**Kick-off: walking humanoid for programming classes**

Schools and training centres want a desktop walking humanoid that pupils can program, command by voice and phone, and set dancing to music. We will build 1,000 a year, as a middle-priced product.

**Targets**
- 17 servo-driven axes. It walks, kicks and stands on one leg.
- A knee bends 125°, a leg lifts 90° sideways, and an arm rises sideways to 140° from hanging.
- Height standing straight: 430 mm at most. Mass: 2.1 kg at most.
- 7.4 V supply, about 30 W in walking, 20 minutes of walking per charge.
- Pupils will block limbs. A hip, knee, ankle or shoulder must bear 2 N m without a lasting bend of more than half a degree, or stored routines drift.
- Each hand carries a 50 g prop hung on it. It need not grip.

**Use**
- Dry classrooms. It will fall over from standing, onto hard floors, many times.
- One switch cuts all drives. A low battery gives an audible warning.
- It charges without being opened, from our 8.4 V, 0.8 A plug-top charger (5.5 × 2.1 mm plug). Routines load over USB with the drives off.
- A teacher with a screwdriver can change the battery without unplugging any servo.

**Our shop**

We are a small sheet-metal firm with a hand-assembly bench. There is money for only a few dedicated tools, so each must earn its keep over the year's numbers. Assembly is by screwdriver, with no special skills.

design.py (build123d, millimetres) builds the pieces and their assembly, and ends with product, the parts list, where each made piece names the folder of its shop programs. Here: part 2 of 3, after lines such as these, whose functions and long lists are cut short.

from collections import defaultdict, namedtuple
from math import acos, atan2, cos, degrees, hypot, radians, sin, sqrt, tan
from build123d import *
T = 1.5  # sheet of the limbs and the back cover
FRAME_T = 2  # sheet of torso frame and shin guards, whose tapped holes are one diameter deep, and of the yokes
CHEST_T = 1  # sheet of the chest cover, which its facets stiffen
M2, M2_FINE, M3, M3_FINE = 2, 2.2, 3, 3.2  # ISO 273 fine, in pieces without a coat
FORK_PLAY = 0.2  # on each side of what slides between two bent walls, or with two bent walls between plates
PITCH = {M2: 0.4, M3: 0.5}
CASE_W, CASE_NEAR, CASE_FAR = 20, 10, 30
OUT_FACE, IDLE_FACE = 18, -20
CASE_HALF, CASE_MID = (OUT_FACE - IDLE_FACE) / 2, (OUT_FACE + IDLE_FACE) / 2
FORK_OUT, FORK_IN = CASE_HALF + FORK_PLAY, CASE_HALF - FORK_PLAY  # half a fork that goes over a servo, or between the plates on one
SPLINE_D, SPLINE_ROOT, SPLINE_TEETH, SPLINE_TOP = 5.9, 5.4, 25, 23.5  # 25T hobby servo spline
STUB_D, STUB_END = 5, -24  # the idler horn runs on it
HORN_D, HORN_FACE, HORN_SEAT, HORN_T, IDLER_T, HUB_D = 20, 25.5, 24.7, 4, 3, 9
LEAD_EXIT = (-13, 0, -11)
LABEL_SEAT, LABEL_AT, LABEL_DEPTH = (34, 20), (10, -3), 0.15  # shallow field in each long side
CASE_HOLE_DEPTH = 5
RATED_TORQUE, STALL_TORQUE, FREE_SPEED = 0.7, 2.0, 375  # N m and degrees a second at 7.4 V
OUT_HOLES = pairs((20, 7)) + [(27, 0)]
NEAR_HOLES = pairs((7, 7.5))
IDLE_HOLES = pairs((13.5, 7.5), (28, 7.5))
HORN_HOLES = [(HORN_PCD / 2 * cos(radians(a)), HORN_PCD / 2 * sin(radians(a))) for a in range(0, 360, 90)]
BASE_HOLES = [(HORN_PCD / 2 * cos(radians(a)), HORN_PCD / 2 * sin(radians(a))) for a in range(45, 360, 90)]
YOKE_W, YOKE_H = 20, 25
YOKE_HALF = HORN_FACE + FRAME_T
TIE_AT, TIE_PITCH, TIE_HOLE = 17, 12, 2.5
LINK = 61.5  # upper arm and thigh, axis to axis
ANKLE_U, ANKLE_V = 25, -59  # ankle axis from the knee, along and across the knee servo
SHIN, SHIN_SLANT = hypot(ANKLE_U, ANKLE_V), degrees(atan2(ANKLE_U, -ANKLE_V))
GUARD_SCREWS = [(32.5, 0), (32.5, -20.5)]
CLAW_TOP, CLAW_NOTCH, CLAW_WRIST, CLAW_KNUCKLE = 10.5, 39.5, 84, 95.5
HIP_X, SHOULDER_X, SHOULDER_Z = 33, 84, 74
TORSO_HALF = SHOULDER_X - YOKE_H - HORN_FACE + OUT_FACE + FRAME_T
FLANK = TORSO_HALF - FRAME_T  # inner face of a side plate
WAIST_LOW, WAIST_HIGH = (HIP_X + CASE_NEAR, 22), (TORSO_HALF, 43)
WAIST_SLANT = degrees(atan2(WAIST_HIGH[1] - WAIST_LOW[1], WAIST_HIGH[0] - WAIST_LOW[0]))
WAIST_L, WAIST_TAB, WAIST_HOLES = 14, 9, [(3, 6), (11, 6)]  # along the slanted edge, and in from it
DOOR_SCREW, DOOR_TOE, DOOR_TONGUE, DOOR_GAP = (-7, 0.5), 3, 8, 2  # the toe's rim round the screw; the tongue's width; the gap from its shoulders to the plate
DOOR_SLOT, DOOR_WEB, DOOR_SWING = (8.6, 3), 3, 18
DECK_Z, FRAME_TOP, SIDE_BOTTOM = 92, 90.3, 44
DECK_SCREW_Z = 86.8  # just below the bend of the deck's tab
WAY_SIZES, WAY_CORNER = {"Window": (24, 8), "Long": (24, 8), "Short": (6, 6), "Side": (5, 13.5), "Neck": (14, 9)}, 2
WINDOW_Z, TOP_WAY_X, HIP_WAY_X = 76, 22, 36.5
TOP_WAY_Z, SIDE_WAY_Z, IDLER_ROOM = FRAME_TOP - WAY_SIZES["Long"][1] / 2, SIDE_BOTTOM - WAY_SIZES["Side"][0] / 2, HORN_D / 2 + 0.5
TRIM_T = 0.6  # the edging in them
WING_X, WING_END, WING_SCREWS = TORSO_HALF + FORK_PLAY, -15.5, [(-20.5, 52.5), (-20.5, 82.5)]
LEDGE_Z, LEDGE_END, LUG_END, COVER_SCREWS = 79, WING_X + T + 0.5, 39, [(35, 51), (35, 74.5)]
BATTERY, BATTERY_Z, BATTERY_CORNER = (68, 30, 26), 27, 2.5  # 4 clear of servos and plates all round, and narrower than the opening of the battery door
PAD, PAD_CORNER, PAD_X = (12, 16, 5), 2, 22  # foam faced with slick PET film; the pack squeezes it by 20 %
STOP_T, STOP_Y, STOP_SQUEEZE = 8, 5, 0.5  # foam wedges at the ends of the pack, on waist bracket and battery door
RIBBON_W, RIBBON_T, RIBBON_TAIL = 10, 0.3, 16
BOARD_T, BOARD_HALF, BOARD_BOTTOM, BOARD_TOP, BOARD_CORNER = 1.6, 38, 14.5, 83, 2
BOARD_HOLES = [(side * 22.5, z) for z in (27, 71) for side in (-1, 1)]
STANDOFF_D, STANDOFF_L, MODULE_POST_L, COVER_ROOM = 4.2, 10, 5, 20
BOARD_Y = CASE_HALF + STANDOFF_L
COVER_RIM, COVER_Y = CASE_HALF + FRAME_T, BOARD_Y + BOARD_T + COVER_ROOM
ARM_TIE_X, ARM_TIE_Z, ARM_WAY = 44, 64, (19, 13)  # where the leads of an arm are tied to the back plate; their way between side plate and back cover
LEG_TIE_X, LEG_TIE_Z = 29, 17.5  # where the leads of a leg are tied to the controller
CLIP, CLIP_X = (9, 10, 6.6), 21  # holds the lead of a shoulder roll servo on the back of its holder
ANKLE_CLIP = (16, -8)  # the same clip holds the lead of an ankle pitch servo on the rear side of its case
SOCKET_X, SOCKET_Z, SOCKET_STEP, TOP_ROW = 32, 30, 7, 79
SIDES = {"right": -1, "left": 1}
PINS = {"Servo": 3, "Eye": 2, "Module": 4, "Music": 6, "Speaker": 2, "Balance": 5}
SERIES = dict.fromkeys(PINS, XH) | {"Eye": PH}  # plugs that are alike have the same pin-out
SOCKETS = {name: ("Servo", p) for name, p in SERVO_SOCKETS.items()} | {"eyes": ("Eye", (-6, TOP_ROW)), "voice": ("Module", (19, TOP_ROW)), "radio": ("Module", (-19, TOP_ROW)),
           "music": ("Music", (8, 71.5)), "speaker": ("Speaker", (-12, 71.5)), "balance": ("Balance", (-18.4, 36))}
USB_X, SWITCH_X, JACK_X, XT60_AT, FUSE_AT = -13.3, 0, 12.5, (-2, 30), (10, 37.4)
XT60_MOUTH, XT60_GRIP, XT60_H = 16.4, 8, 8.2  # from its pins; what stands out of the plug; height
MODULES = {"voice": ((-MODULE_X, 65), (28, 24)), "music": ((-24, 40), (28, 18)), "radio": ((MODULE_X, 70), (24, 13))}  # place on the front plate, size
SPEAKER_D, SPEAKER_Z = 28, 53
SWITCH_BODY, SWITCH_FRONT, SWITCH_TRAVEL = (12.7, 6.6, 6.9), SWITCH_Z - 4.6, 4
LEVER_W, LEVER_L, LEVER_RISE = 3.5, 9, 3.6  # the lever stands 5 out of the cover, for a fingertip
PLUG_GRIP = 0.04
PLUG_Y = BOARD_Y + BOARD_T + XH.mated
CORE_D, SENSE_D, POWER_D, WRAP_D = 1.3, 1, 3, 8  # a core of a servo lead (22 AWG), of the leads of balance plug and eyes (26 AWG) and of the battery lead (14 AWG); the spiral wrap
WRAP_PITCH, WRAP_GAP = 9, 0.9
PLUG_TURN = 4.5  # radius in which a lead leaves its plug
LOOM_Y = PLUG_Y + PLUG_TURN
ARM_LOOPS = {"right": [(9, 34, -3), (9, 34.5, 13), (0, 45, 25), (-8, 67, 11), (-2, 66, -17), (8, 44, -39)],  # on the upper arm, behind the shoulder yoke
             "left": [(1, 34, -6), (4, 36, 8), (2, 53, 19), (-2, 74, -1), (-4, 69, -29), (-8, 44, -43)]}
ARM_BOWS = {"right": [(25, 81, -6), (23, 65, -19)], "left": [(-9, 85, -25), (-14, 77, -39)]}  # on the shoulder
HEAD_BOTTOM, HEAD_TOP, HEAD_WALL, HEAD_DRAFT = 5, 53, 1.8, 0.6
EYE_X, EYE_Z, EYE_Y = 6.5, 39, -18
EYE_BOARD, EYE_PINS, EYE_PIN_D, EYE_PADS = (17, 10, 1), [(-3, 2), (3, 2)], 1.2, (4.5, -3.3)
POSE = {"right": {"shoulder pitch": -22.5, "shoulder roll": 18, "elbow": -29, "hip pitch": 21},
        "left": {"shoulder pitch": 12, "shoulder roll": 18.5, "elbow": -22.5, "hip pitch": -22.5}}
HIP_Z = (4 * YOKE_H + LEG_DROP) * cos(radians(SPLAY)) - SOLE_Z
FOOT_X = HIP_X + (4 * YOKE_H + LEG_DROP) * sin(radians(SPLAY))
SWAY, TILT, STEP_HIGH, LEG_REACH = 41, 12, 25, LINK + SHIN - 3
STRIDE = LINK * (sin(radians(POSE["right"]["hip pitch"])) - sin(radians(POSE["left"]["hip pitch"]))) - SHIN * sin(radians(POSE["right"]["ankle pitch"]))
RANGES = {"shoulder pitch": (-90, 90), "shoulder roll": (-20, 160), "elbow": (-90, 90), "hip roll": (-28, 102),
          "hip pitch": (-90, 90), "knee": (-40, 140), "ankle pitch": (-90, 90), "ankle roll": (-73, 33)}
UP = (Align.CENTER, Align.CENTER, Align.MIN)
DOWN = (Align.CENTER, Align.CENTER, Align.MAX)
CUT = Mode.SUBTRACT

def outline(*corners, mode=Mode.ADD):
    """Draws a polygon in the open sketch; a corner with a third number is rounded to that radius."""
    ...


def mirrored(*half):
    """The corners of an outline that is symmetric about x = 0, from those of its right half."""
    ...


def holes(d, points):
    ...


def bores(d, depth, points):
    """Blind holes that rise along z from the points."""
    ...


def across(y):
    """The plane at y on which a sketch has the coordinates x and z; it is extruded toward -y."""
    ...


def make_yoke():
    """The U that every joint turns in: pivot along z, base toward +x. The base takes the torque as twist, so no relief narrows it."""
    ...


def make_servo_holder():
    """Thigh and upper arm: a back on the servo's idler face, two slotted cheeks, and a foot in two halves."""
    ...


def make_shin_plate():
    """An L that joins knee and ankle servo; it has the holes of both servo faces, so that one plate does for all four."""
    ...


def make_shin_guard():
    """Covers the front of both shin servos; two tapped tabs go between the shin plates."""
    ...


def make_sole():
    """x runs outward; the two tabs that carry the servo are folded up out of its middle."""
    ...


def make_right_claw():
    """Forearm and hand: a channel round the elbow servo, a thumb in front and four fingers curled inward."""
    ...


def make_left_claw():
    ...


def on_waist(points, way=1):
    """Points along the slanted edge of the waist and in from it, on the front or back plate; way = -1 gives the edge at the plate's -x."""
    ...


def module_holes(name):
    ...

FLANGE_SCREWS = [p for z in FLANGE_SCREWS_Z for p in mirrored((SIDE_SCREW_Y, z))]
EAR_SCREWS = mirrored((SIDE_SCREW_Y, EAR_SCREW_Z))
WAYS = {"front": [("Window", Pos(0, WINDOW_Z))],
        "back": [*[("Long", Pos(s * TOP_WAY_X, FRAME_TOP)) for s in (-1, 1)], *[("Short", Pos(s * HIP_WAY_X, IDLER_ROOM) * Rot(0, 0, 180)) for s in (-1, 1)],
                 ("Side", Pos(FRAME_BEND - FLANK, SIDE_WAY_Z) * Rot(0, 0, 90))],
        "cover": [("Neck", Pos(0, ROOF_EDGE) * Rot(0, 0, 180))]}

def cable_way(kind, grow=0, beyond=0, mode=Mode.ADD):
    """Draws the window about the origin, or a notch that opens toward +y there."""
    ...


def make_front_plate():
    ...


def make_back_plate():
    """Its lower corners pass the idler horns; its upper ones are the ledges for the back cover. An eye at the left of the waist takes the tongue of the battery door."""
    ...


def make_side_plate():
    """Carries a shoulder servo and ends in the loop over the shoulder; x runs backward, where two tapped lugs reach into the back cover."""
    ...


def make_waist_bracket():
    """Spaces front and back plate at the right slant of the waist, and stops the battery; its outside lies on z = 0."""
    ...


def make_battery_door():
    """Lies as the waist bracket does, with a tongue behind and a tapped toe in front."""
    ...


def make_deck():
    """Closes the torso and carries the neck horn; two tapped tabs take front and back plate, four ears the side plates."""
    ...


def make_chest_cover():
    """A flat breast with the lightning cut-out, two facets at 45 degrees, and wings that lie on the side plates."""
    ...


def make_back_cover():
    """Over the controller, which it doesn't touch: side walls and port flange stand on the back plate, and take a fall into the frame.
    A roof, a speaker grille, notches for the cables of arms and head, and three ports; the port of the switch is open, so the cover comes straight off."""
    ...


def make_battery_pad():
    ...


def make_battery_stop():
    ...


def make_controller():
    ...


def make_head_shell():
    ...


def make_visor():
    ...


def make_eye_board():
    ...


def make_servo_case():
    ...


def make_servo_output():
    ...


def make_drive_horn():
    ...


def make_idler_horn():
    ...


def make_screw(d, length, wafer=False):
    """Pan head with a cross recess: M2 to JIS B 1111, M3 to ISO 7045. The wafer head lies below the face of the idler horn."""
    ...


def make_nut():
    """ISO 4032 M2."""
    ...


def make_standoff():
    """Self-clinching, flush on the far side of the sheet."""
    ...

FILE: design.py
def make_post(d, across_flats, length, stud, depth):
    """Male-female hexagon standoff."""
    with BuildPart() as post:
        with BuildSketch():
            RegularPolygon(across_flats / 2, 6, major_radius=False)
        extrude(amount=length)
        Cylinder(d / 2, stud, align=DOWN)
        bores(d, depth, [(0, 0, length - depth)])
    return post.part


def make_cable_tie():
    """Through the two spare holes of a yoke's arm, or two like them, round the wrapped leads."""
    width, thick, bundle = 1.9, 0.8, -YOKE_HALF - WRAP_D - 2.2
    with BuildPart() as tie:
        with BuildSketch(Plane.YZ.offset(TIE_AT - width / 2)):
            for grow, mode in ((thick, Mode.ADD), (0, CUT)):
                leg = (TIE_PITCH - thick) / 2 + grow
                outline(*mirrored((leg, grow - HORN_FACE), (leg, -YOKE_HALF - 1), (leg - 1.6, bundle - grow, 3.6 + grow)), mode=mode)
        extrude(amount=width)
        with Locations((TIE_AT, TIE_PITCH / 2 + 1, -YOKE_HALF - 3)):
            Box(3.5, 3, 3.5)
    return tie.part


def make_neck_tie():
    """Round the neck servo: holds its lead and the wires of the eyes against the case."""
    width, thick, across_leads = 1.9, 0.8, CASE_W + 4.5
    with BuildPart() as tie:
        with BuildSketch(Plane.YZ.offset(1 - CASE_NEAR)):
            with Locations((0, CASE_MID)):
                RectangleRounded(across_leads + 2 * thick, 2 * CASE_HALF + 2 * thick, 3 + thick)
                RectangleRounded(across_leads, 2 * CASE_HALF, 3, mode=CUT)
        extrude(amount=width)
        with Locations((1 - CASE_NEAR + width / 2, 0, IDLE_FACE - thick)):
            Box(3.5, 3.5, 2.5, align=DOWN)
    return tie.part


def make_lead_clip():
    """Self-adhesive: the lead runs along y under its finger."""
    length, width, height = CLIP
    with BuildPart() as clip:
        Box(length, width, height, align=UP)
        with Locations((0.5, 0, 1)):
            Box(length - 1, width, height - 2, align=UP, mode=CUT)
        with Locations((length / 2 - 0.5, 0, height - 1)):
            Box(1, width, 0.8, align=DOWN)  # barb
    return clip.part


def make_edging(kind, sheet=FRAME_T):
    """U-section grommet strip, laid round a cable way."""
    with BuildPart() as edging:
        for z, height, grow in ((-TRIM_T, TRIM_T, 0.8), (0, sheet, 0), (sheet, TRIM_T, 0.8)):
            with BuildSketch(Plane.XY.offset(z)):
                cable_way(kind, grow)
                cable_way(kind, -TRIM_T, mode=CUT)
            extrude(amount=height)
    return edging.part


def make_battery():
    with BuildPart() as battery:
        Box(*BATTERY)
        fillet(battery.edges(), BATTERY_CORNER)
    return battery.part


def make_pull_ribbon():
    """Stuck round the far end of the pack; its tail lies in the opening over the battery door."""
    end, top = BATTERY[0] / 2, BATTERY[2] / 2
    with BuildPart() as ribbon:
        with BuildSketch(Plane.XZ):
            for grow, mode in ((RIBBON_T, Mode.ADD), (0, CUT)):
                x, z, corner = -end - grow, top + grow, BATTERY_CORNER + grow
                outline((end + RIBBON_TAIL, z), (x, z, corner), (x, -z, corner), (0, -z), (0, top - 1), (end + RIBBON_TAIL, top - 1), mode=mode)
        extrude(amount=RIBBON_W / 2, both=True)
    return ribbon.part


def make_speaker():
    """The rim lies on z = 0, the magnet toward -z."""
    r = SPEAKER_D / 2
    with BuildPart() as speaker:
        with BuildSketch(Plane.XZ):
            outline((0, -1.2), (4.5, -2), (r - 2, -0.6), (r - 2, 0), (r, 0), (r, -1.1), (r - 2.6, -3), (6.7, -3), (6.7, -5, 0.5), (0, -5))
        revolve(axis=Axis.Z)
    return speaker.part


def make_module(name):
    """A bought board with two screw holes, its chip and its socket; the voice module has a microphone."""
    length, width = MODULES[name][1]
    with BuildPart() as module:
        with BuildSketch():
            RectangleRounded(length, width, 1.5)
            holes(M2_FINE, mirrored((length / 2 - 3, 0)))
        extrude(amount=BOARD_T)
        with Locations((0, -2.5 if name == "radio" else 0, BOARD_T)):
            Box(7, 6, 1.2, align=UP)
        with Locations((0, width / 2 - 2.5, BOARD_T)):
            Box(2 * PINS[SOCKETS[name][0]] + 2, 5, 4.5, align=UP)  # JST PH
        if name == "voice":
            with Locations((0, 4 - width / 2, BOARD_T)):
                Cylinder(3, 5, align=UP)
    return module.part


def make_socket(kind):
    """JST header; the slot in its wall keys the plug."""
    series = SERIES[kind]
    length = (PINS[kind] + 1) * series.pitch
    with BuildPart() as socket:
        Box(length, series.depth, series.height, align=UP)
        with Locations((0, 0, 2)):
            Box(length - 1.6, series.depth - 1.6, series.height, align=UP, mode=CUT)
        with Locations((0, series.depth / 2, 2)):
            Box(1.6, 2, series.height, align=UP, mode=CUT)
    return socket.part


def make_plug(kind):
    series = SERIES[kind]
    with BuildPart() as plug:
        with Locations((0, 0, 2)):
            Box((PINS[kind] + 1) * series.pitch - 1.6, series.depth - 1.6 + PLUG_GRIP, series.mated - 2, align=UP)
        with Locations((0, series.depth / 2 - 0.6, 2)):
            Box(1.4, 1.2, series.mated - 2, align=UP)
    return plug.part


def xt60(grow):
    """Draws the keyed section of an XT60 plug."""
    half, low, high, key = 6.8 + grow, 1 - grow, XT60_H - 1 + grow, 2 + grow / 2
    outline((half, low), (half, high), (key - half, high), (-half, high - key), (-half, low + key), (key - half, low))


def make_battery_socket():
    with BuildPart() as socket:
        with BuildSketch(across(XT60_MOUTH)):
            xt60(1)
        extrude(amount=XT60_MOUTH - 3)
        with BuildSketch(across(XT60_MOUTH)):
            xt60(0)
        extrude(amount=XT60_GRIP, mode=CUT)
    return socket.part


def make_battery_plug():
    with BuildPart() as plug:
        with BuildSketch(across(XT60_MOUTH)):
            xt60(PLUG_GRIP / 2)
        extrude(amount=XT60_GRIP)
        with BuildSketch(across(XT60_MOUTH)):
            xt60(0.8)
        extrude(amount=-XT60_GRIP)
    return plug.part


def make_usb_socket():
    """Mini-B; like switch and charge socket it opens toward -y, at y = 0."""
    with BuildPart() as socket:
        with BuildSketch(across(0)):
            outline(*mirrored((3.3, 0), (3.85, 1.6), (3.85, 4)))
        extrude(amount=-9.2)
        with BuildSketch(across(0)):
            outline(*mirrored((3, 0.4), (3.45, 1.7), (3.45, 3.6)))
            with Locations((0, 2.4)):
                Rectangle(5, 1.2, mode=CUT)
        extrude(amount=-6, mode=CUT)
    return socket.part


def make_power_switch():
    with BuildPart() as switch:
        Box(*SWITCH_BODY, align=(Align.CENTER, Align.MIN, Align.MIN))
        with Locations((0, 0, LEVER_RISE)):
            Box(LEVER_W + SWITCH_TRAVEL + 0.1, 4.1, LEVER_W + 0.1, mode=CUT)
    return switch.part


def make_switch_lever():
    with BuildPart() as lever:
        with Locations((SWITCH_TRAVEL / 2, 2, LEVER_RISE)):
            Box(LEVER_W, LEVER_L + 2, LEVER_W, align=(Align.CENTER, Align.MAX, Align.CENTER))
        chamfer(lever.edges().group_by(Axis.Y)[0], 0.4)
    return lever.part


def make_charge_socket():
    """5.5 x 2.1 barrel."""
    with BuildPart() as socket:
        with BuildSketch(across(0)):
            outline(*mirrored((4.5, 0), (4.5, 11, 2)))
        extrude(amount=-14.4)
        with BuildSketch(across(0)):
            with Locations((0, 6.5)):
                Circle(3.2)
                Circle(1, mode=CUT)
        extrude(amount=-9, mode=CUT)
    return socket.part


# ---------------------------------------------------------------- layout

X, Y, Z = Vector(1, 0, 0), Vector(0, 1, 0), Vector(0, 0, 1)
FLIP = Rot(180, 0, 0)
places, bodies, place_of = defaultdict(list), defaultdict(list, torso=[]), {}
joints, drives, joins, cables, links, cases = [], [], [], [], {}, {}


def frame(origin, x, z):
    return Location(Plane(origin=origin, x_dir=x, z_dir=z))


def point(place, p=(0, 0, 0)):
    return (place * Pos(*p)).position


def heading(place, way):
    return point(place, way) - point(place)


def numbers(vector):
    return [round(v, 4) for v in vector]


def copy(piece, body, place):
    """Sets one more copy of a piece on a body, and gives its name."""
    places[piece].append(place)
    name = f"{piece}-{len(places[piece])}"
    bodies[body].append(name)
    place_of[name] = place
    return name


def put(names, place=None, way=Z, travel=15):
    """A step of the assembly: what is put in, and the way that it comes from in the coordinates of place."""
    names = [names] if isinstance(names, str) else names
    return {"put": names} if place is None else {"put": names, "from": numbers(heading(place, way)), "travel": travel}


def group(name, steps, place, way, travel):
    return [{"group": name, "steps": steps}, put("@" + name, place, way, travel)]


def screws(size, body, place, points, z):
    """Screws whose heads bear at height z of place; below z = 0 they come from beneath."""
    names = [copy(f"Screw {size}", body, place * Pos(*p, z) * (FLIP if z < 0 else Rot())) for p in points]
    return put(names, place_of[names[0]], Z, 16)


def servo(joint, body, case, yoke_body, yoke):
    """Sets the servo of a joint and gives its two parts."""
    unit = [copy("Servo case", body, case), copy("Servo output", yoke_body, yoke)]
    cases[joint] = (body, case)
    drives.append({"joint": joint, "by": unit, "rated": RATED_TORQUE, "peak": STALL_TORQUE, "speed": FREE_SPEED})
    return unit


def horns(joint, body, yoke):
    """The spline holds the drive horn; the idler horn gets its screw at once, so that it can't drop off as the yoke slides on."""
    case_body, case = cases[joint]
    return [put(copy("Drive horn", body, yoke), yoke, Z, 12), put(copy("Idler horn", body, yoke), yoke, -Z, 12),
            put(copy("Idler screw", case_body, case * Pos(0, 0, STUB_END) * FLIP), case, -Z, 16)]


def pivot_screws(body, yoke):
    """The nine screws by which a yoke holds the horns of a servo."""
    return [screws("M2x5", body, yoke, HORN_HOLES, YOKE_HALF), screws("M2x5", body, yoke, HORN_HOLES, -YOKE_HALF), screws("M3x6", body, yoke, [(0, 0)], HORN_SEAT)]


def base_bolts(body, yoke, behind=T):
    """Four screws from inside a yoke, through its base and the sheet behind it, with their nuts. A nest holds the two pieces square and the nuts in line."""
    base = yoke * frame((YOKE_H, 0, 0), Z, -X)
    nuts = [copy("Nut M2", body, base * Pos(*p, -behind) * Rot(180, 0, 90)) for p in BASE_HOLES]
    return [screws("M2x6", body, base, BASE_HOLES, FRAME_T), put(nuts, base, -Z, 3)]


def cross(body, first, second):
    """Two yokes base to base; the first is the upper one, and has the heads of the screws."""
    names = [copy("Yoke", body, first), copy("Yoke", body, second)]
    return names, [put(names[0]), put(names[1], first, X, 15), *base_bolts(body, first, FRAME_T)]


def long_link(joint, body, case, yoke_body, yoke, next_yoke):
    """Upper arm or thigh: a servo in its holder, on the yoke of the next joint."""
    name = copy("Yoke", body, next_yoke)
    steps = [put(name), put(copy("Servo holder", body, case), case, -X, 15), *base_bolts(body, next_yoke),
             put(servo(joint, body, case, yoke_body, yoke), case, Z, 50), screws("M2x6", body, case, IDLE_HOLES, IDLE_FACE - T)]
    return name, steps + horns(joint, yoke_body, yoke)


def hinge(side, joint, parent, body, at, axis):
    angle, body, other = POSE[side][joint], f"{side} {body}", "left" if side == "right" else "right"
    first = {"hip roll": {f"{side} shoulder roll": 140, f"{other} shoulder roll": 70, f"{other} hip roll": 45}, "knee": {f"{side} hip pitch": -45},  # limbs that make way
             "elbow": {f"{side} shoulder roll": 70}, "shoulder roll": {f"{side} shoulder pitch": -65, f"{side} elbow": 30}}
    links[body] = links[parent] * Pos(*at) * Rot(*(axis * angle))
    joints.append({"name": f"{side} {joint}", "type": "hinge", "on": parent, "moves": body, "at": numbers(point(links[body])),
                   "axis": numbers(heading(links[body], axis)), "range": [round(end - angle, 1) for end in RANGES[joint]]} | ({"after": first[joint]} if joint in first else {}))
    return body


def tie(body, holder, place=None):
    name = copy("Cable tie", body, place or place_of[holder])
    joins.append([name, holder, "tie"])
    return name


def leg(side, s, hip_yoke):
    """Builds a whole leg aside; gives its steps and its cable ties. The tie at the hip is drawn tight; the bundle slides in the two below."""
    hip, inward = f"{side} hip", X * -s
    thigh = hinge(side, "hip pitch", hip, "thigh", (0, 0, -2 * YOKE_H), X)
    shin = hinge(side, "knee", thigh, "shin", (0, 0, -LINK), X)
    ankle = hinge(side, "ankle pitch", shin, "ankle", (0, 0, -SHIN), X)
    foot = hinge(side, "ankle roll", ankle, "foot", (0, 0, -2 * YOKE_H), Y * -s)
    pitch_yoke, knee_yoke = links[hip] * frame(Z * -2 * YOKE_H, Z, inward), links[thigh] * frame(Z * -LINK, Z, inward)
    ankle_yoke, roll_yoke = links[ankle] * frame(Vector(), -Z, inward), links[ankle] * frame(Z * -2 * YOKE_H, Z, -Y)
    hip_names, hip_steps = cross(hip, hip_yoke, pitch_yoke)
    ankle_names, ankle_steps = cross(ankle, ankle_yoke, roll_yoke)
    knee_name, thigh_steps = long_link(f"{side} hip pitch", thigh, links[thigh] * frame(Vector(), -Z, inward), hip, pitch_yoke, knee_yoke)

    slanted = links[shin] * Rot(SHIN_SLANT, 0, 0)
    knee_case, ankle_case = slanted * frame(Vector(), -Y, inward), slanted * frame((0, -ANKLE_U, ANKLE_V), Z, inward)
    middle = slanted * frame(inward * CASE_MID, -Y, -X)
    outer, inner = (copy("Shin plate", shin, middle * Pos(0, 0, way * (CASE_HALF + T / 2) - T / 2)) for way in (-s, s))
    knee_unit, ankle_unit = servo(f"{side} knee", shin, knee_case, thigh, knee_yoke), servo(f"{side} ankle pitch", shin, ankle_case, ankle, ankle_yoke)
    clip = copy("Lead clip", shin, ankle_case * frame((ANKLE_CLIP[0], s * (CASE_W / 2 - LABEL_DEPTH), ANKLE_CLIP[1]), Z, Y * s))
    joins.append([clip, ankle_unit[0], "glue"])
    shin_steps = [put(outer), put(knee_unit, knee_case, Z, 15), put(ankle_unit, ankle_case, Z, 15), put(clip, place_of[clip], Z, 10),
                  *[screws("M2x6", shin, case, IDLE_HOLES, IDLE_FACE - T) for case in (knee_case, ankle_case)], put(inner, knee_case, Z, 15),
                  *[screws("M2x6", shin, case, OUT_HOLES, OUT_FACE + T) for case in (knee_case, ankle_case)],
                  put(copy("Shin guard", shin, middle), middle, X, 40),
                  *[screws("M2x4", shin, middle, GUARD_SCREWS, way * (CASE_HALF + T)) for way in (-1, 1)],
                  *horns(f"{side} knee", thigh, knee_yoke), *horns(f"{side} ankle pitch", ankle, ankle_yoke)]

    foot_case = links[foot] * frame(Vector(), X * s, -Y)
    low = lambda points: [p for p in points if p[1] * s < 0]
    foot_steps = [put(copy("Sole", foot, links[foot] * frame(Y * -CASE_MID, X * s, Z))),
                  put(servo(f"{side} ankle roll", foot, foot_case, ankle, roll_yoke), links[foot], Z, 20),
                  screws("M2x6", foot, foot_case, low(OUT_HOLES + NEAR_HOLES), CASE_MID + FORK_OUT + T), screws("M2x6", foot, foot_case, low(IDLE_HOLES), CASE_MID - FORK_OUT - T),
                  *horns(f"{side} ankle roll", ankle, roll_yoke)]
    steps = [*hip_steps,
             *group(thigh, thigh_steps, pitch_yoke, -X, 25), *pivot_screws(hip, pitch_yoke),
             *group(shin, shin_steps, knee_yoke, -X, 25), *pivot_screws(thigh, knee_yoke),
             *group(ankle, ankle_steps, ankle_yoke, X, 25), *pivot_screws(ankle, ankle_yoke),
             *group(foot, foot_steps, roll_yoke, -X, 25), *pivot_screws(ankle, roll_yoke)]
    return group(f"{side} leg", steps, hip_yoke, X, 30) + pivot_screws(hip, hip_yoke), [tie(hip, hip_names[1]), tie(thigh, knee_name), tie(ankle, ankle_names[0])]

def arm(side, s, pitch_horn):
    """Screws the shoulder yoke to its horn and slides the finished arm into it; gives the steps and the claw."""
    shoulder = f"{side} shoulder"
    upper = hinge(side, "shoulder roll", shoulder, "upper arm", (0, 0, 0), Y * -s)
    fore = hinge(side, "elbow", upper, "forearm", (0, 0, -LINK), Y * -s)
    roll_yoke, elbow_yoke = links[shoulder] * frame(Vector(), X * -s, -Y), links[upper] * frame(Z * -LINK, Z, -Y)
    elbow_case = links[fore] * frame(Vector(), -Z, -Y)
    _, upper_steps = long_link(f"{side} shoulder roll", upper, links[upper] * frame(Vector(), -Z, -Y), shoulder, roll_yoke, elbow_yoke)
    claw = copy(f"{side.title()} claw", fore, elbow_case)
    fore_steps = [put(claw), put(servo(f"{side} elbow", fore, elbow_case, upper, elbow_yoke), elbow_case, Y * -s, 30),
                  screws("M2x6", fore, elbow_case, OUT_HOLES, CASE_MID + FORK_OUT + T), screws("M2x6", fore, elbow_case, IDLE_HOLES, CASE_MID - FORK_OUT - T),
                  *horns(f"{side} elbow", upper, elbow_yoke)]
    holder, roll_case = f"Servo holder-{len(places['Servo holder'])}", cases[f"{side} shoulder roll"][1]
    clip = copy("Lead clip", upper, roll_case * Pos(CLIP_X, 0, IDLE_FACE - T) * FLIP)
    joins.append([clip, holder, "glue"])
    whole = [*upper_steps, put(clip, roll_case, -Z, 10), *group(fore, fore_steps, elbow_yoke, -X, 25), *pivot_screws(upper, elbow_yoke)]
    return [put(copy("Yoke", shoulder, roll_yoke), pitch_horn, Z, 15), screws("M2x5", shoulder, pitch_horn, HORN_HOLES, YOKE_HALF),
            screws("M3x6", shoulder, pitch_horn, [(0, 0)], HORN_SEAT), *group(f"{side} arm", whole, roll_yoke, -X, 40),
            *pivot_screws(shoulder, roll_yoke)], claw


def neck():
    """The head, built round its servo, on the deck."""
    head = links["head"] = links["torso"] * Pos(0, 0, DECK_Z)
    case = head * frame(Z * HORN_FACE, Y, -Z)
    joints.append({"name": "neck", "type": "hinge", "on": "torso", "moves": "head", "at": numbers(point(head)), "axis": [0, 0, 1], "range": [-90, 90]})
    shell, visor = copy("Head shell", "head", head), copy("Visor", "head", head)
    eyes = copy("Eye board", "head", head * frame((0, EYE_Y + EYE_BOARD[2], EYE_Z), X, -Y))
    joins.extend([[visor, shell, "glue"], [eyes, visor, "glue"]])
    unit, band = servo("neck", "head", case, "torso", case), copy("Neck tie", "head", case)
    joins.append([band, unit[0], "tie"])
    head_steps = [put(shell), *group("face", [put(visor), put(eyes, head, Y, 10)], head, -Y, 15),
                  *group("neck servo", [put(unit), {"put": [band], "in_place": "tied"}], head, -Z, 55), screws("M2x12", "head", case, IDLE_HOLES, HORN_FACE - HEAD_TOP)]
    steps = [put(copy("Deck", "torso", links["torso"])), put(copy("Drive horn", "torso", case), head, Z, 10), screws("M2x5", "torso", case, HORN_HOLES, HORN_FACE + FRAME_T),
             *group("head", head_steps, head, Z, 15), screws("M3x6", "torso", case, [(0, 0)], HORN_SEAT)]
    return group("deck", steps, head, Z, 30)


def electrics(front, board):
    """Controller, modules and plugs; gives their steps, and those of the pack's two plugs."""
    face = board * Pos(0, 0, BOARD_T)
    controller = copy("Controller", "torso", board)
    sockets = [*SOCKETS.values(), ("Battery", XT60_AT)]
    fixed = [copy(f"{kind} socket", "torso", face * Pos(*p)) for kind, p in sockets]
    plugs = [copy(f"{kind} plug", "torso", face * Pos(*p)) for kind, p in sockets]
    joins.extend([plug, socket, "press"] for plug, socket in zip(plugs, fixed))  # they hold by their contacts and lock ramps, and pull out by hand
    ports = {"USB socket": (USB_X, BOARD_BOTTOM), "Power switch": (SWITCH_X, SWITCH_FRONT), "Charge socket": (JACK_X, BOARD_BOTTOM)}
    fixed += [copy(piece, "torso", face * Pos(*p)) for piece, p in ports.items()]
    joins.extend([name, controller, "solder"] for name in fixed)
    lever = copy("Switch lever", "switch lever", face * Pos(SWITCH_X, SWITCH_FRONT))
    joints.append({"name": "power", "type": "slide", "on": "torso", "moves": "switch lever", "at": numbers(point(place_of[lever])), "axis": [1, 0, 0],
                   "range": [0, SWITCH_TRAVEL], "holds_by": [lever, "Power switch-1"]})
    steps = [*group("controller", [put(controller), put([*fixed, lever], board, Z, 10)], board, Z, 15),
             screws("M3x6", "torso", board, BOARD_HOLES, BOARD_T), put(plugs[:-2], board, Z, 12)]
    spots = [p for name in MODULES for p in module_holes(name)]
    steps += [put([copy("Module post", "torso", front * Pos(*p, FRAME_T)) for p in spots], front, Z, 10),
              put([copy(f"{name.title()} module", "torso", front * Pos(*at, FRAME_T + MODULE_POST_L)) for name, (at, _) in MODULES.items()], front, Z, 10),
              screws("M2x4", "torso", front, spots, FRAME_T + MODULE_POST_L + BOARD_T)]
    return steps, [put(plugs[-2], board, Z, 12), put(plugs[-1], board, Y, XT60_GRIP + 1)]


def edged(plate, place):
    # The strip is bent into the cable way and pushed onto its edge
    strips = [copy(f"{kind} edging", "torso", place * way) for kind, way in WAYS[plate]]
    joins.extend([strip, f"{plate.title()} plate-1", "glue"] for strip in strips)
    return {"put": strips, "in_place": "threaded"}


def padded(holder, *spots):
    """Sticks a pad for the battery on the holder at each spot, given as a point of the torso and the way that the pad faces."""
    pads = [copy("Battery pad", "torso", links["torso"] * frame(at, X, way)) for at, way in spots]
    joins.extend([pad, holder, "glue"] for pad in pads)
    return put(pads, place_of[pads[0]], Z, 10)


def waist(piece, s):
    """Waist bracket or battery door with its two foam stops, as a group; gives that and its place."""
    side = links["torso"] * Rot(0, 0, 90 - s * 90)
    place = side * Pos(WAIST_LOW[0], 0, WAIST_LOW[1]) * Rot(0, -WAIST_SLANT, 0)
    name = copy(piece, "torso", place)
    stops = [copy("Battery stop", "torso", side * frame(Y * (y + STOP_T / 2), X, -Y)) for y in (-STOP_Y, STOP_Y)]
    joins.extend([stop, name, "glue"] for stop in stops)
    return {"group": piece.lower(), "steps": [put(name), put(stops, place, Z, 15)]}, place


def waist_bracket(front, back):
    bracket, place = waist("Waist bracket", SIDES["right"])
    return [bracket, put("@waist bracket", place, -Z, 15), *[screws("M2x4", "torso", plate, on_waist(WAIST_HOLES, way), FRAME_T) for plate, way in ((front, -1), (back, 1))]]


def battery_door(front):
    """The tongue goes into its slot at a slant, and the door swings shut about it."""
    door, place = waist("Battery door", SIDES["left"])
    swing = {"at": numbers(point(place, (0, CASE_HALF - 0.5, (FRAME_T + WAIST_TAB) / 2))), "axis": numbers(heading(place, X)), "angle": DOOR_SWING}
    ajar = place * Rot(DOOR_SWING, 0, 0)
    return [door, {"put": ["@battery door"], "turn": swing, "path": [numbers(heading(ajar, Y * -6)), numbers(heading(ajar, Z * -12))]},
            screws("M2x5", "torso", front, on_waist([DOOR_SCREW]), FRAME_T)]


def robot():
    """Lays out every copy; gives the order of assembly and the two claws."""
    torso = links["torso"] = Pos(0, -CASE_MID, HIP_Z)
    front, back = torso * frame(Y * -CASE_HALF, X, -Y), torso * frame(Y * CASE_HALF, -X, Y)
    front_plate = copy("Front plate", "torso", front)
    order = [put(front_plate), edged("front", front), padded(front_plate, *[((s * PAD_X, -CASE_HALF, BATTERY_Z), Y) for s in (-1, 1)])]
    hips, shoulders, wings, walls, legs, arms, ties, claws = ([] for _ in range(8))
    for side, s in SIDES.items():
        hip = hinge(side, "hip roll", "torso", "hip", (s * HIP_X, CASE_MID, 0), Y * -s)
        hip_case, hip_yoke = torso * frame((s * HIP_X, CASE_MID, 0), X * -s, -Y), links[hip] * frame(Vector(), -Z, -Y)
        unit = servo(f"{side} hip roll", "torso", hip_case, hip, hip_yoke)
        order += [*group(f"{side} hip servo", [put(unit), padded(unit[0], ((s * PAD_X, 0, CASE_W / 2 - LABEL_DEPTH), Z))], torso, Y, 15),
                  screws("M2x6", "torso", hip_case, OUT_HOLES, OUT_FACE + FRAME_T)]
        hips += [screws("M2x6", "torso", hip_case, IDLE_HOLES, IDLE_FACE - FRAME_T), *horns(f"{side} hip roll", hip, hip_yoke)]

        shoulder = hinge(side, "shoulder pitch", "torso", "shoulder", (s * SHOULDER_X, 0, SHOULDER_Z), X)
        inboard = X * -s * (YOKE_H + HORN_FACE)
        pitch_case = torso * frame(inboard + (s * SHOULDER_X, 0, SHOULDER_Z), -Z, X * s)
        pitch_horn = links[shoulder] * frame(inboard, -Z, X * s) * Rot(0, 0, 45)
        flank = torso * frame(X * s * TORSO_HALF, Y * s, X * s)
        side_plate = copy("Side plate", "torso", torso * frame(X * min(s * FLANK, s * TORSO_HALF), Y, X))
        unit = servo(f"{side} shoulder pitch", "torso", pitch_case, shoulder, pitch_horn)
        steps = [put(side_plate), put(unit, pitch_case, -Z, 20), screws("M2x6", "torso", pitch_case, OUT_HOLES, OUT_FACE + FRAME_T),
                 put(copy("Drive horn", shoulder, pitch_horn), pitch_horn, Z, 12), padded(unit[0], ((s * PAD_X, 0, SHOULDER_Z - CASE_FAR), -Z))]
        shoulders += [*group(f"{side} flank", steps, flank, Z, 50), screws("M2x4", "torso", flank, FLANGE_SCREWS + EAR_SCREWS, 0)]
        wings.append(screws("M2x4", "torso", flank, [(s * y, z) for y, z in WING_SCREWS], FORK_PLAY + CHEST_T))
        walls.append(screws("M2x4", "torso", flank, [(s * y, z) for y, z in COVER_SCREWS], FORK_PLAY + T))

        steps, more = leg(side, s, hip_yoke)
        legs, ties = legs + steps, ties + more
        steps, claw = arm(side, s, pitch_horn)
        arms, claws = arms + steps, claws + [claw]

    battery, ribbon = (copy(piece, "torso", torso * Pos(0, 0, BATTERY_Z)) for piece in ("Battery", "Pull ribbon"))
    back_plate = copy("Back plate", "torso", back)
    standoffs = [copy("Standoff", "torso", back * Pos(*p)) for p in BOARD_HOLES]
    ties += [tie("torso", back_plate, torso * frame((s * ARM_TIE_X - TIE_AT, CASE_HALF - HORN_FACE, ARM_TIE_Z), X, -Y)) for s in SIDES.values()]
    cover, speaker = copy("Back cover", "torso", torso), copy("Speaker", "torso", torso * frame((0, COVER_Y, SPEAKER_Z), -X, Y))
    ties += [tie("torso", "Controller-1", torso * frame((s * LEG_TIE_X, BOARD_Y - HORN_FACE, LEG_TIE_Z - TIE_AT), Z, -Y)) for s in SIDES.values()]
    edging = copy("Neck edging", "torso", torso * Pos(0, 0, DECK_Z - T) * WAYS["cover"][0][1])
    joins.extend([[ribbon, battery, "glue"], [speaker, cover, "glue"], [edging, cover, "glue"]])
    joins.extend([name, back_plate, "press"] for name in standoffs)  # clinched: the sheet flows into a groove under each head
    boards, battery_plugs = electrics(front, torso * frame(Y * BOARD_Y, -X, Y))
    # The pack goes in late and is charged in place. To change it: back cover off, both its plugs out, left arm up, the door's screw out, and draw it by its ribbon.
    order += [*group("back plate", [put(back_plate), put(standoffs, back, -Z, 15), edged("back", back),
                                    padded(back_plate, *[((s * PAD_X, CASE_HALF, BATTERY_Z), -Y) for s in (-1, 1)])], back, Z, 15), *hips,
              *neck(), *[screws("M2x4", "torso", plate, [(0, DECK_SCREW_Z)], FRAME_T) for plate in (front, back)], *shoulders, *waist_bracket(front, back),
              *legs, *boards, put(copy("Chest cover", "torso", torso), torso, -Y, 40), *wings,
              *group("battery", [put(battery), put(ribbon, torso, -X, 90)], torso, X, 95), *battery_door(front),
              *arms, {"put": ties, "in_place": "tied"}, *battery_plugs,
              *group("back cover", [put(cover), put(speaker, torso, -Y, 10), put(edging, torso, -Y, 15)], torso, Y, 40), *walls]  # the speaker is plugged in as the cover goes on
    return order, claws


# ---------------------------------------------------------------- wiring

BLACK, RED, WHITE, YELLOW = (f"{colour} plastic" for colour in ("black", "red", "white", "yellow"))


def on(body, p, way=None, place=None):
    """A point of a cable's way, in the coordinates of its link or of place."""
    place = place or links[body]
    return [body, point(place, p), way and heading(place, way)]


def inside(x, y, z, way=None):
    return on("torso", (x, y, z), way)


def route(*points):
    """Gives every point that has no direction that of the arc through its neighbours."""
    chords = [b[1] - a[1] for a, b in zip(points, points[1:])]
    ways = [(a / a.dot(a) + b / b.dot(b)).normalized() for a, b in zip(chords, chords[1:])]
    first, last = (chord * (2 * way.dot(chord) / chord.dot(chord)) - way for chord, way in ((chords[0], ways[0]), (chords[-1], ways[-1])))
    return [[body, p, (given or way).normalized()] for (body, p, given), way in zip(points, [first, *ways, last])]


def turned_back(points):
    return [[body, p, -way] for body, p, way in reversed(points)]


def cable(d, colours, row, *points):
    """Cores side by side; row is the way in which they lie at the first point."""
    cores = [{"d": d, "finish": colour, "through": []} for colour in colours]
    for body, p, way in route(*points):
        row = (row - way * row.dot(way)).normalized()
        for k, core in enumerate(cores):
            core["through"].append([body, numbers(p + row * d * (k - (len(cores) - 1) / 2)), numbers(way)])
    cables.extend(cores)


def wrapped(points):
    for (body, start, way), (next_body, end, next_way) in zip(points, points[1:]):
        span = Edge.make_spline([start, end], [way, next_way])
        turns, gap = max(round(span.length / WRAP_PITCH), 1) if body == next_body else 1, WRAP_GAP / 2 / span.length
        for k in range(turns):
            ends = zip((body, next_body), (k / turns + gap, (k + 1) / turns - gap))
            cables.append({"d": WRAP_D, "finish": WHITE, "through": [[on_body, numbers(span @ u), numbers(span % u)] for on_body, u in ends]})


def plug_top(socket):
    return BOARD_Y + BOARD_T + SERIES[SOCKETS[socket][0]].mated


def plugged(socket, *points):
    """The points, and a last quarter turn into the plug."""
    x, z = SOCKETS[socket][1]
    top = point(links["torso"], (-x, plug_top(socket), z))
    gap = points[-1][1] - top
    side = Vector(gap.X, 0, gap.Z).normalized()
    return [*points, ["torso", top + (side + Y) * PLUG_TURN, -side], ["torso", top, -Y]]


def lead(joint, *points, way=-X):
    """From the grommet of a joint's servo to its plug on the controller."""
    body, case = cases[joint]
    cable(CORE_D, (BLACK, RED, WHITE), heading(case, Y), on(body, LEAD_EXIT, way, case), *plugged(joint, *points))


def on_servo(joint, hand, *points):
    """Points of a lead that stay with the case of its servo; hand turns their y over."""
    body, case = cases[joint]
    return [on(body, (x, hand * y, z), place=case) for x, y, z in points]


def over_the_board(x, socket):
    """Out of a top notch of the back plate, and across the edge of the controller toward a socket."""
    return [inside(x, CASE_HALF - 1, TOP_WAY_Z, Y), inside(-SOCKETS[socket][1][0], PLUG_Y, TOP_ROW + 2 * PLUG_TURN, Y)]


def leg_wiring(side, s):
    """The bundle crosses each axis outside its yoke. Between its ties on hip yoke and controller it hangs in a bow behind the hip, which takes up the roll."""
    hip, thigh, shin, ankle, foot = (f"{side} {name}" for name in ("hip", "thigh", "shin", "ankle", "foot"))
    out, tied_y = s * (YOKE_HALF + WRAP_D / 2 + 2), BOARD_Y + T + WRAP_D / 2 + 2
    wrap = route(on(foot, (s * -13, 32, -5.5)), on(foot, (s * 7, 39, -1)), on(foot, (s * 33, 32, 4)), on(ankle, (out, 0, -TIE_AT - 2), Z), on(ankle, (out, -3, -6)),
                 on(shin, (out, -7, -52)), on(shin, (out, -9, -10)), on(thigh, (out, 0, TIE_AT - LINK - 3), Z), on(thigh, (out, -3, -9)), on(hip, (out, 0, TIE_AT - 2 * YOKE_H), Z + Y * 0.5),
                 on(hip, (s * 33, 11, -29.5)), on(hip, (s * 27, 23, -28)), inside(s * 46, 36, -3), inside(s * (LEG_TIE_X + 3), tied_y + 1, LEG_TIE_Z - 9), inside(s * LEG_TIE_X, tied_y, LEG_TIE_Z + 2, Z))
    wrapped(wrap)
    # The leads of ankle pitch, knee and hip pitch turn back inside the sweep of their yokes, and come out where the yoke never does
    clip_x, clip_z = ANKLE_CLIP
    branches = {"ankle roll": (0, [on(foot, (s * -19, 16, -2.5)), on(foot, (s * -17.5, 25, -7.3))]),
                "ankle pitch": (6, on_servo(f"{side} ankle pitch", s, (-17.5, 1, -8.5), (-17.7, 3.8, -4), (-12.3, 10.3, -2), (clip_x - 6, 13.2, clip_z), (clip_x + 5, 13.2, clip_z),
                                            (25, 13.5, -14.5), (28, 13, -20), (36, 4, -33))),
                "knee": (6, on_servo(f"{side} knee", -s, (-17.3, 5.5, -11), (-13, 12.5, -12), (-2, 16, -14), (9, 22.5, -21), (14, 27, -28), (16, 22, -33))),
                "hip pitch": (8, on_servo(f"{side} hip pitch", -s, (-17.3, 5.5, -11), (-13, 12.5, -12), (-2, 17, -16), (10, 17.5, -20), (17, 15, -26), (20, 8, -31.5), (18, 1, -33.5)))}
    for k, (joint, (start, branch)) in enumerate(branches.items()):
        lane = s * CORE_D * (1.5 - k)
        lead(f"{side} {joint}", *branch, *[[body, p + X * lane, way] for body, p, way in wrap[start:-1]], *to_leg_socket(s, lane, k))
    lead(f"{side} hip roll", inside(s * 51, 9, 6.5), inside(s * 46, 5, 12), inside(s * 39, 5, 12), inside(s * HIP_WAY_X, 12, 12.3), inside(s * HIP_WAY_X, CASE_HALF + 2, 13, Y),
         inside(s * (LEG_TIE_X + 4), BOARD_Y + 2, 11.8), *to_leg_socket(s, 0, 4))


def to_leg_socket(s, lane, k):
    """Through the tie on the controller, and up over the plugs to the k-th socket."""
    tied = inside(s * LEG_TIE_X + lane, PLUG_Y - 2.5, LEG_TIE_Z, Z + Y * 0.3)
    return [tied, inside(s * SOCKET_X + lane, LOOM_Y + 1, SOCKET_Z - 1, Z)] if k > 1 else [tied]


def arm_wiring(side, s):
    upper = f"{side} upper arm"
    loop = route(*[on(upper, p) for p in ARM_LOOPS[side]])
    fork = on(upper, Vector(ARM_LOOPS[side][3]) + (s * -2, -1, -4))
    tied_y = CASE_HALF + T + WRAP_D / 2 + 2
    bow = [on(f"{side} shoulder", p) for p in ARM_BOWS[side]]
    stub = route(fork, *bow, inside(s * 63, 39, ARM_TIE_Z - 3), inside(s * 55, 30.5, ARM_TIE_Z), inside(s * (ARM_TIE_X - 1), tied_y, ARM_TIE_Z, X * -s))
    wrapped(loop)
    wrapped(stub)
    # The shoulder roll lead folds back inside the sweep of its yoke, passes the idler horn to the clip, and rises into the wrap behind the yoke
    past_the_horn = on_servo(f"{side} shoulder roll", s, (-17, 0, -15), (-16, 4, -20.5), (-11, 10, -23.4), (-1, 14.5, -23.4), (11, 14, -23.4), (19, 10, -24.3),
                             (CLIP_X, 4, -24.8), (CLIP_X, -5, -24.8), (18, -12, -28), (12, -8, -33))
    under_yoke = [*on_servo(f"{side} elbow", s, (-17.5, 0, -14.5)), on(upper, (s * -8, 18, -44)), on(upper, (s * -14, 27, -44), Y)]
    branches = {"shoulder roll": [*past_the_horn, *loop[:3]], "elbow": [*under_yoke, *turned_back(loop[4:])]}
    for z, (joint, branch) in zip((ARM_TIE_Z + 1.5, ARM_TIE_Z - 1.5), branches.items()):
        past_the_board = [inside(s * (ARM_TIE_X + 1.5), tied_y - 1, z, X * -s), inside(s * (BOARD_HALF + 2.8), tied_y + 4, z, Y), inside(s * (BOARD_HALF + 3.5), PLUG_Y, z, Y)]
        lead(f"{side} {joint}", *branch, fork, *stub[1:-1], *past_the_board)
    joint = f"{side} shoulder pitch"
    lead(joint, inside(s * (TOP_WAY_X + 5), 2, TOP_WAY_Z + 2.5), inside(s * (TOP_WAY_X + 8), 10, TOP_WAY_Z + 1), *over_the_board(s * (TOP_WAY_X + 8), joint),
         way=heading(cases[joint][1].inverse(), X * s + Z))


def head_wiring():
    def down_the_head(s, socket):
        """Leaves the head near its axis and drops through the roof of the back cover; a loop that hangs behind the back plate gives the slack for a quarter turn each way."""
        y = COVER_RIM + 3
        loop = [inside(s * 2.5, y + 2, 87, -Z), inside(s * 2.5, y, 72, -Z), inside(s * 8, y, 66), inside(s * 13.5, y, 72, Z), inside(s * 10, y + 1, 82), inside(s * 7, y + 7, 87)]
        return [on("head", (s * 11.1, -7, 28), Y - Z * 0.6), on("head", (s * 11.4, 7, 8), Y - Z * 1.3), on("head", (s * 7, 14, 2.3), Y - X * s * 0.6), inside(s * 3.2, y - 2, DECK_Z + 2, Y - Z * 0.3),
                *loop, inside(s * 6, plug_top(socket), TOP_ROW + 2 * PLUG_TURN, Y)]

    lead("neck", on("head", (-4.5, -16.3, 32.3), -X - Z * 0.3), on("head", (-10, -13, 31)), *down_the_head(-1, "neck"))
    cable(SENSE_D, (RED, BLACK), X, on("head", (EYE_PADS[0], EYE_Y + EYE_BOARD[2], EYE_Z + EYE_PADS[1]), Y + X * 0.5), on("head", (10.3, -12, 32)), *plugged("eyes", *down_the_head(1, "eyes")))


def torso_wiring():
    y = -CASE_HALF - FRAME_T - MODULE_POST_L - BOARD_T - 2.2
    starts = {name: inside(x, y, z + width / 2, Z) for name, ((x, z), (_, width)) in MODULES.items()}
    window = lambda x: [inside(x, way_y, WINDOW_Z, Y) for way_y in (-CASE_HALF - 4, 3 - CASE_HALF)]
    ways = {"music": [inside(-19, y - 1, 57), inside(-11, y - 1, 63), inside(-7, y, 70), *window(-6.5), inside(-5, -3, 84), inside(-11, 8, TOP_WAY_Z), *over_the_board(-15.5, "music")],
            "voice": [inside(-22, y, 84), inside(-8, y - 1, 82.5), *window(1), inside(-2, -6, 84), inside(-18, 4, TOP_WAY_Z + 0.7), *over_the_board(-23, "voice")],
            "radio": [inside(23, y, 83), inside(14, y - 1, 82), *window(7.5), inside(8, -5, 85), inside(16, 6, TOP_WAY_Z + 0.7), *over_the_board(19, "radio")]}
    for name, way in ways.items():
        cable(CORE_D, (BLACK, RED, YELLOW, WHITE, BLACK, RED)[:PINS[SOCKETS[name][0]]], X, starts[name], *plugged(name, *way))
    slack = [inside(*p) for p in ((-9, 44, 41), (-17, 46, 46), (-19, 47, 58), (-12, 47, 66), (2, 46, 68.5))]  # lets a hand reach the plug as the cover comes off
    cable(CORE_D, (BLACK, RED), X, inside(-3, COVER_Y - 4, SPEAKER_Z - 7, -Y * 0.5 - Z), *plugged("speaker", *slack))
    end, top, (plug_x, plug_z) = BATTERY[0] / 2, BATTERY_Z + BATTERY[2] / 2, XT60_AT
    cable(POWER_D, (BLACK, RED), Y - X * 0.4, inside(end, 9, top - 2.5, X + Y * 0.4 + Z * 0.4), inside(44.5, CASE_HALF - 1, SIDE_WAY_Z, Y), inside(44.5, CASE_HALF + 4, SIDE_WAY_Z, Y), inside(45.5, 36, 45),
          inside(43, 45, 53), inside(33, 46.5, 60.5), inside(22, 42, 64), inside(11, 36.5, 64), inside(-plug_x, BOARD_Y + BOARD_T + XT60_H / 2, plug_z + XT60_MOUTH + XT60_GRIP, -Z))
    cable(SENSE_D, (BLACK, WHITE, RED, YELLOW, YELLOW), X, inside(end - 3, 10, top, X + Y + Z * 0.6), *plugged("balance", inside(37.8, CASE_HALF - 1, SIDE_WAY_Z, Y),
          inside(38, CASE_HALF + 3, SIDE_WAY_Z, Y), inside(42, BOARD_Y, 39), inside(42, PLUG_Y, 37), inside(34, LOOM_Y + 2.5, 36)))


def wiring():
    for side, s in SIDES.items():
        leg_wiring(side, s)
        arm_wiring(side, s)
    head_wiring()
    torso_wiring()


if __name__ == "__main__":
    order, claws = robot()
    wiring()

    def copies(piece, shape):
        return [shape.moved(place) for place in places[piece]]

    assembly = Compound(children=[
        *copies("Front plate", make_front_plate()),  # Front plate
        *copies("Back plate", make_back_plate()),  # Back plate
        *copies("Side plate", make_side_plate()),  # Side plate
        *copies("Waist bracket", make_waist_bracket()),  # Waist bracket
        *copies("Battery door", make_battery_door()),  # Battery door
        *copies("Deck", make_deck()),  # Deck
        *copies("Chest cover", make_chest_cover()),  # Chest cover
        *copies("Back cover", make_back_cover()),  # Back cover
        *copies("Yoke", make_yoke()),  # Yoke
        *copies("Servo holder", make_servo_holder()),  # Servo holder
        *copies("Shin plate", make_shin_plate()),  # Shin plate
        *copies("Shin guard", make_shin_guard()),  # Shin guard
        *copies("Sole", make_sole()),  # Sole
        *copies("Right claw", make_right_claw()),  # Right claw
        *copies("Left claw", make_left_claw()),  # Left claw
        *copies("Head shell", make_head_shell()),  # Head shell
        *copies("Visor", make_visor()),  # Visor
        *copies("Eye board", make_eye_board()),  # Eye board
        *copies("Controller", make_controller()),  # Controller
        *copies("Battery pad", make_battery_pad()),  # Battery pad
        *copies("Battery stop", make_battery_stop()),  # Battery stop
        *copies("Servo case", make_servo_case()),  # Servo case
        *copies("Servo output", make_servo_output()),  # Servo output
        *copies("Drive horn", make_drive_horn()),  # Drive horn
        *copies("Idler horn", make_idler_horn()),  # Idler horn
        *copies("Battery", make_battery()),  # Battery
        *copies("Pull ribbon", make_pull_ribbon()),  # Pull ribbon
        *copies("Speaker", make_speaker()),  # Speaker
        *copies("Voice module", make_module("voice")),  # Voice module
        *copies("Music module", make_module("music")),  # Music module
        *copies("Radio module", make_module("radio")),  # Radio module
        *copies("Servo socket", make_socket("Servo")),  # Servo socket
        *copies("Servo plug", make_plug("Servo")),  # Servo plug
        *copies("Eye socket", make_socket("Eye")),  # Eye socket
        *copies("Eye plug", make_plug("Eye")),  # Eye plug
        *copies("Module socket", make_socket("Module")),  # Module socket
        *copies("Module plug", make_plug("Module")),  # Module plug
        *copies("Music socket", make_socket("Music")),  # Music socket
        *copies("Music plug", make_plug("Music")),  # Music plug
        *copies("Speaker socket", make_socket("Speaker")),  # Speaker socket
        *copies("Speaker plug", make_plug("Speaker")),  # Speaker plug
        *copies("Balance socket", make_socket("Balance")),  # Balance socket
        *copies("Balance plug", make_plug("Balance")),  # Balance plug
        *copies("Battery socket", make_battery_socket()),  # Battery socket
        *copies("Battery plug", make_battery_plug()),  # Battery plug
        *copies("USB socket", make_usb_socket()),  # USB socket
        *copies("Power switch", make_power_switch()),  # Power switch
        *copies("Switch lever", make_switch_lever()),  # Switch lever
        *copies("Charge socket", make_charge_socket()),  # Charge socket
        *copies("Standoff", make_standoff()),  # Standoff
        *copies("Module post", make_post(M2, 4, MODULE_POST_L, 3, 3.5)),  # Module post
        *copies("Cable tie", make_cable_tie()),  # Cable tie
        *copies("Neck tie", make_neck_tie()),  # Neck tie
        *copies("Lead clip", make_lead_clip()),  # Lead clip
        *copies("Window edging", make_edging("Window")),  # Window edging
        *copies("Long edging", make_edging("Long")),  # Long edging
        *copies("Short edging", make_edging("Short")),  # Short edging
        *copies("Side edging", make_edging("Side")),  # Side edging
        *copies("Neck edging", make_edging("Neck", T)),  # Neck edging
        *copies("Screw M2x4", make_screw(M2, 4)),  # Screw M2x4
        *copies("Screw M2x5", make_screw(M2, 5)),  # Screw M2x5
        *copies("Screw M2x6", make_screw(M2, 6)),  # Screw M2x6
        *copies("Screw M2x12", make_screw(M2, 12)),  # Screw M2x12
        *copies("Screw M3x6", make_screw(M3, 6)),  # Screw M3x6
        *copies("Idler screw", make_screw(M3, 6, wafer=True)),  # Idler screw
        *copies("Nut M2", make_nut()),  # Nut M2
    ])

    def made(piece, material, finish):
        return {piece: {"folder": piece.lower().replace(" ", "_"), "material": material, "finish": finish}}

    def unit(name, material, finish, grams, threads=()):
        return {"bought": name, "material": material, "finish": finish, "grams": grams} | ({"threads": list(threads)} if threads else {})

    def thread(d, points, start, end, male=False):
        return [{"male": male, "d": d, "pitch": PITCH[d], "from": [*p, start], "to": [*p, end]} for p in points]

    SERVO = "hobby servo, dual shaft, digital, metal gears, 40 x 20 x 38, 6 to 8.4 V, 2 N m, 0.16 s, 180 deg, with stall cut-off"
    SWITCH = "slide switch EG1224, right angle, 4 mm travel, 30 V 0.3 A"
    CENTRE = [(0, 0)]
    SHEET_PIECES = ["Front plate", "Back plate", "Side plate", "Waist bracket", "Battery door", "Deck", "Chest cover", "Back cover",
                    "Yoke", "Servo holder", "Shin plate", "Shin guard", "Sole", "Right claw", "Left claw"]

    def move(seconds, sway, tilt, feet, neck=0, **arms):
        """A step of the show. The hips shift and tilt to the left by sway and tilt. Each foot is given as (ahead, lifted, out) and stays flat; pairs are (right, left)."""
        turned, legs = {"neck": neck}, []
        for s, (ahead, lifted, out) in zip(SIDES.values(), feet):
            legs.append((ahead, FOOT_X + out - s * sway - HIP_X * cos(radians(tilt)), lifted + s * HIP_X * sin(radians(tilt))))
        height = min(less + sqrt((4 * YOKE_H + sqrt(LEG_REACH ** 2 - ahead ** 2)) ** 2 - wide ** 2) for ahead, wide, less in legs)  # as high as both legs reach
        for k, ((side, s), (ahead, wide, less)) in enumerate(zip(SIDES.items(), legs)):
            roll, drop = degrees(atan2(wide, height - less)), hypot(wide, height - less) - 4 * YOKE_H
            reach = hypot(ahead, drop)
            at_hip, at_ankle = (degrees(acos((a * a + reach * reach - b * b) / (2 * a * reach))) for a, b in ((LINK, SHIN), (SHIN, LINK)))
            forward = degrees(atan2(ahead, drop))
            angles = {"hip roll": roll + s * tilt, "hip pitch": -forward - at_hip, "knee": at_hip + at_ankle, "ankle pitch": forward - at_ankle, "ankle roll": -roll}
            angles |= {joint.replace("_", " "): pair[k] for joint, pair in arms.items()}
            turned |= {f"{side} {joint}": round(angle - POSE[side][joint], 1) for joint, angle in angles.items()}
        return {"move": turned, "seconds": seconds}

    NEAR, FAR = STRIDE / 4, STRIDE * 3 / 4  # while both feet stand, the hips are this far from the one that bears the weight, and from the other
    UNDER, KICKED = (0, 0, 0), (0, 40, 15)

    product = {
        "name": "X-MEN-S1 17-axis servo humanoid",
        "yearly": 1000,
        "pieces": {
            **{k: v for piece in SHEET_PIECES for k, v in made(piece, "aluminium 5052-H32", "white paint").items()},
            **made("Head shell", "ABS", "white plastic"),
            **made("Visor", "PC", "#0b0b2a clear plastic"),
            **made("Eye board", "FR4", "black"),
            **made("Controller", "FR4", "green"),
            **made("Battery pad", "foam", "black foam"),
            **made("Battery stop", "foam", "black foam"),
            "Servo case": unit(SERVO, "PA6-GF30", "black plastic", 53, thread(M2, OUT_HOLES + NEAR_HOLES, OUT_FACE, OUT_FACE - CASE_HOLE_DEPTH)
                               + thread(M2, IDLE_HOLES, IDLE_FACE, IDLE_FACE + CASE_HOLE_DEPTH) + thread(M3, CENTRE, STUB_END, STUB_END + 7.5)),
            "Servo output": unit(SERVO, "stainless steel", "steel", 3, thread(M3, CENTRE, SPLINE_TOP, SPLINE_TOP - 6.5)),
            "Drive horn": unit("round horn, 25T spline, 20 mm, four M2 on 14, anodised", "aluminium 6061-T6", "black", 3, thread(M2, HORN_HOLES, HORN_FACE, HORN_FACE - HORN_T)),
            "Idler horn": unit("round idler horn, 5 mm bore, 20 mm, four M2 on 14, anodised", "aluminium 6061-T6", "black", 2.4, thread(M2, HORN_HOLES, -HORN_FACE, IDLER_T - HORN_FACE)),
            "Battery": unit("lithium polymer battery pack 2S, 7.4 V, 1500 mAh, 25C, 50C for 10 s, with protection and balancing board, balance lead and thermistor", "foil in shrink sleeve", "#4f9a3c plastic", 88),
            "Pull ribbon": unit("self-adhesive polyester ribbon 10 x 0.3, cut 145 long", "PET", "black plastic", 0.5) | {"flexible": True},
            "Speaker": unit("speaker with film cone, 28 mm, 8 ohm 2 W", "zinc steel", "zinc steel", 5.5),
            "Voice module": unit("voice recognition module with microphone, 5 V 0.2 W, serial at 3.3 V logic levels", "FR4", "#1c4fa0 plastic", 4),
            "Music module": unit("MP3 module with memory card and amplifier, serial, 5 V 1 W", "FR4", "#1c4fa0 plastic", 4),
            "Radio module": unit("Bluetooth module, serial, 5 V 0.1 W", "FR4", "#1c4fa0 plastic", 2),
            **{f"{kind} {part}": unit(f"JST {SERIES[kind].name} {name}, {pins} pins, {SERIES[kind].amps} A", "PA66", "white plastic", pins / 10)
               for kind, pins in PINS.items() for part, name in (("socket", "header"), ("plug", "plug"))},
            "Battery socket": unit("XT60PW connector for boards, 30 A, 60 A peak", "PA66", "yellow plastic", 4.5),
            "Battery plug": unit("XT60 plug, 30 A, 60 A peak", "PA66", "yellow plastic", 3.3),
            "USB socket": unit("USB mini-B socket for boards", "tinned brass", "steel", 0.7),
            "Power switch": unit(SWITCH, "tinned steel", "steel", 1.2),
            "Switch lever": unit(SWITCH, "acetal", "black plastic", 0.2),
            "Charge socket": unit("DC jack PJ-102AH for a 5.5 x 2.1 plug, 24 V 5 A", "PBT", "black plastic", 1.5),
            "Standoff": {"bought": "STANDOFF M3x10"},
            "Module post": unit("male-female hexagon standoff M2 x 5 + 3, 4 across flats, brass", "brass", "brass", 0.58,
                                thread(M2, CENTRE, 0, -3, male=True) + thread(M2, CENTRE, MODULE_POST_L, MODULE_POST_L - 3.5)),
            "Cable tie": unit("cable tie 1.9 x 100, nylon", "PA66", "white plastic", 0.1) | {"flexible": True},
            "Neck tie": unit("cable tie 1.9 x 150, nylon", "PA66", "black plastic", 0.25) | {"flexible": True},
            "Lead clip": unit("self-adhesive cable clip, 9 x 10, nylon", "PA66", "white plastic", 0.25),
            **{f"{kind} edging": unit(f"adhesive-lined grommet strip for sheet to 2 mm, cut for a way of {width} x {depth}", "rubber EPDM", "black rubber", 0.15) for kind, (width, depth) in WAY_SIZES.items()},
            **{f"Screw M2x{length}": unit(f"pan head screw M2 x {length}, cross recess, JIS B 1111, with nylon locking patch", "steel", "nickel", round(0.08 + 0.02 * length, 2),
                                          thread(M2, CENTRE, 0, -length, male=True)) for length in (4, 5, 6, 12)},
            "Screw M3x6": unit("pan head screw M3 x 6, cross recess, with nylon locking patch", "steel", "nickel", 0.65, thread(M3, CENTRE, 0, -6, male=True)),
            "Idler screw": unit("wafer head screw M3 x 6, head 6 x 1, cross recess, with nylon locking patch", "steel", "nickel", 0.45, thread(M3, CENTRE, 0, -6, male=True)),
            "Nut M2": {"bought": "ISO4032 M2", "finish": "nickel"},
        },
        "bodies": bodies,
        "joins": joins,
        "joints": joints,
        "drives": drives,
        # The claws cannot grip; they carry what is hooked on them
        "tools": [{"on": claw, "at": numbers(point(place_of[claw], (CLAW_KNUCKLE + 15, 0, CASE_MID))), "payload_kg": 0.05} for claw in claws],
        "balances": True,  # it walks by stored poses on its wide soles, without a tilt sensor
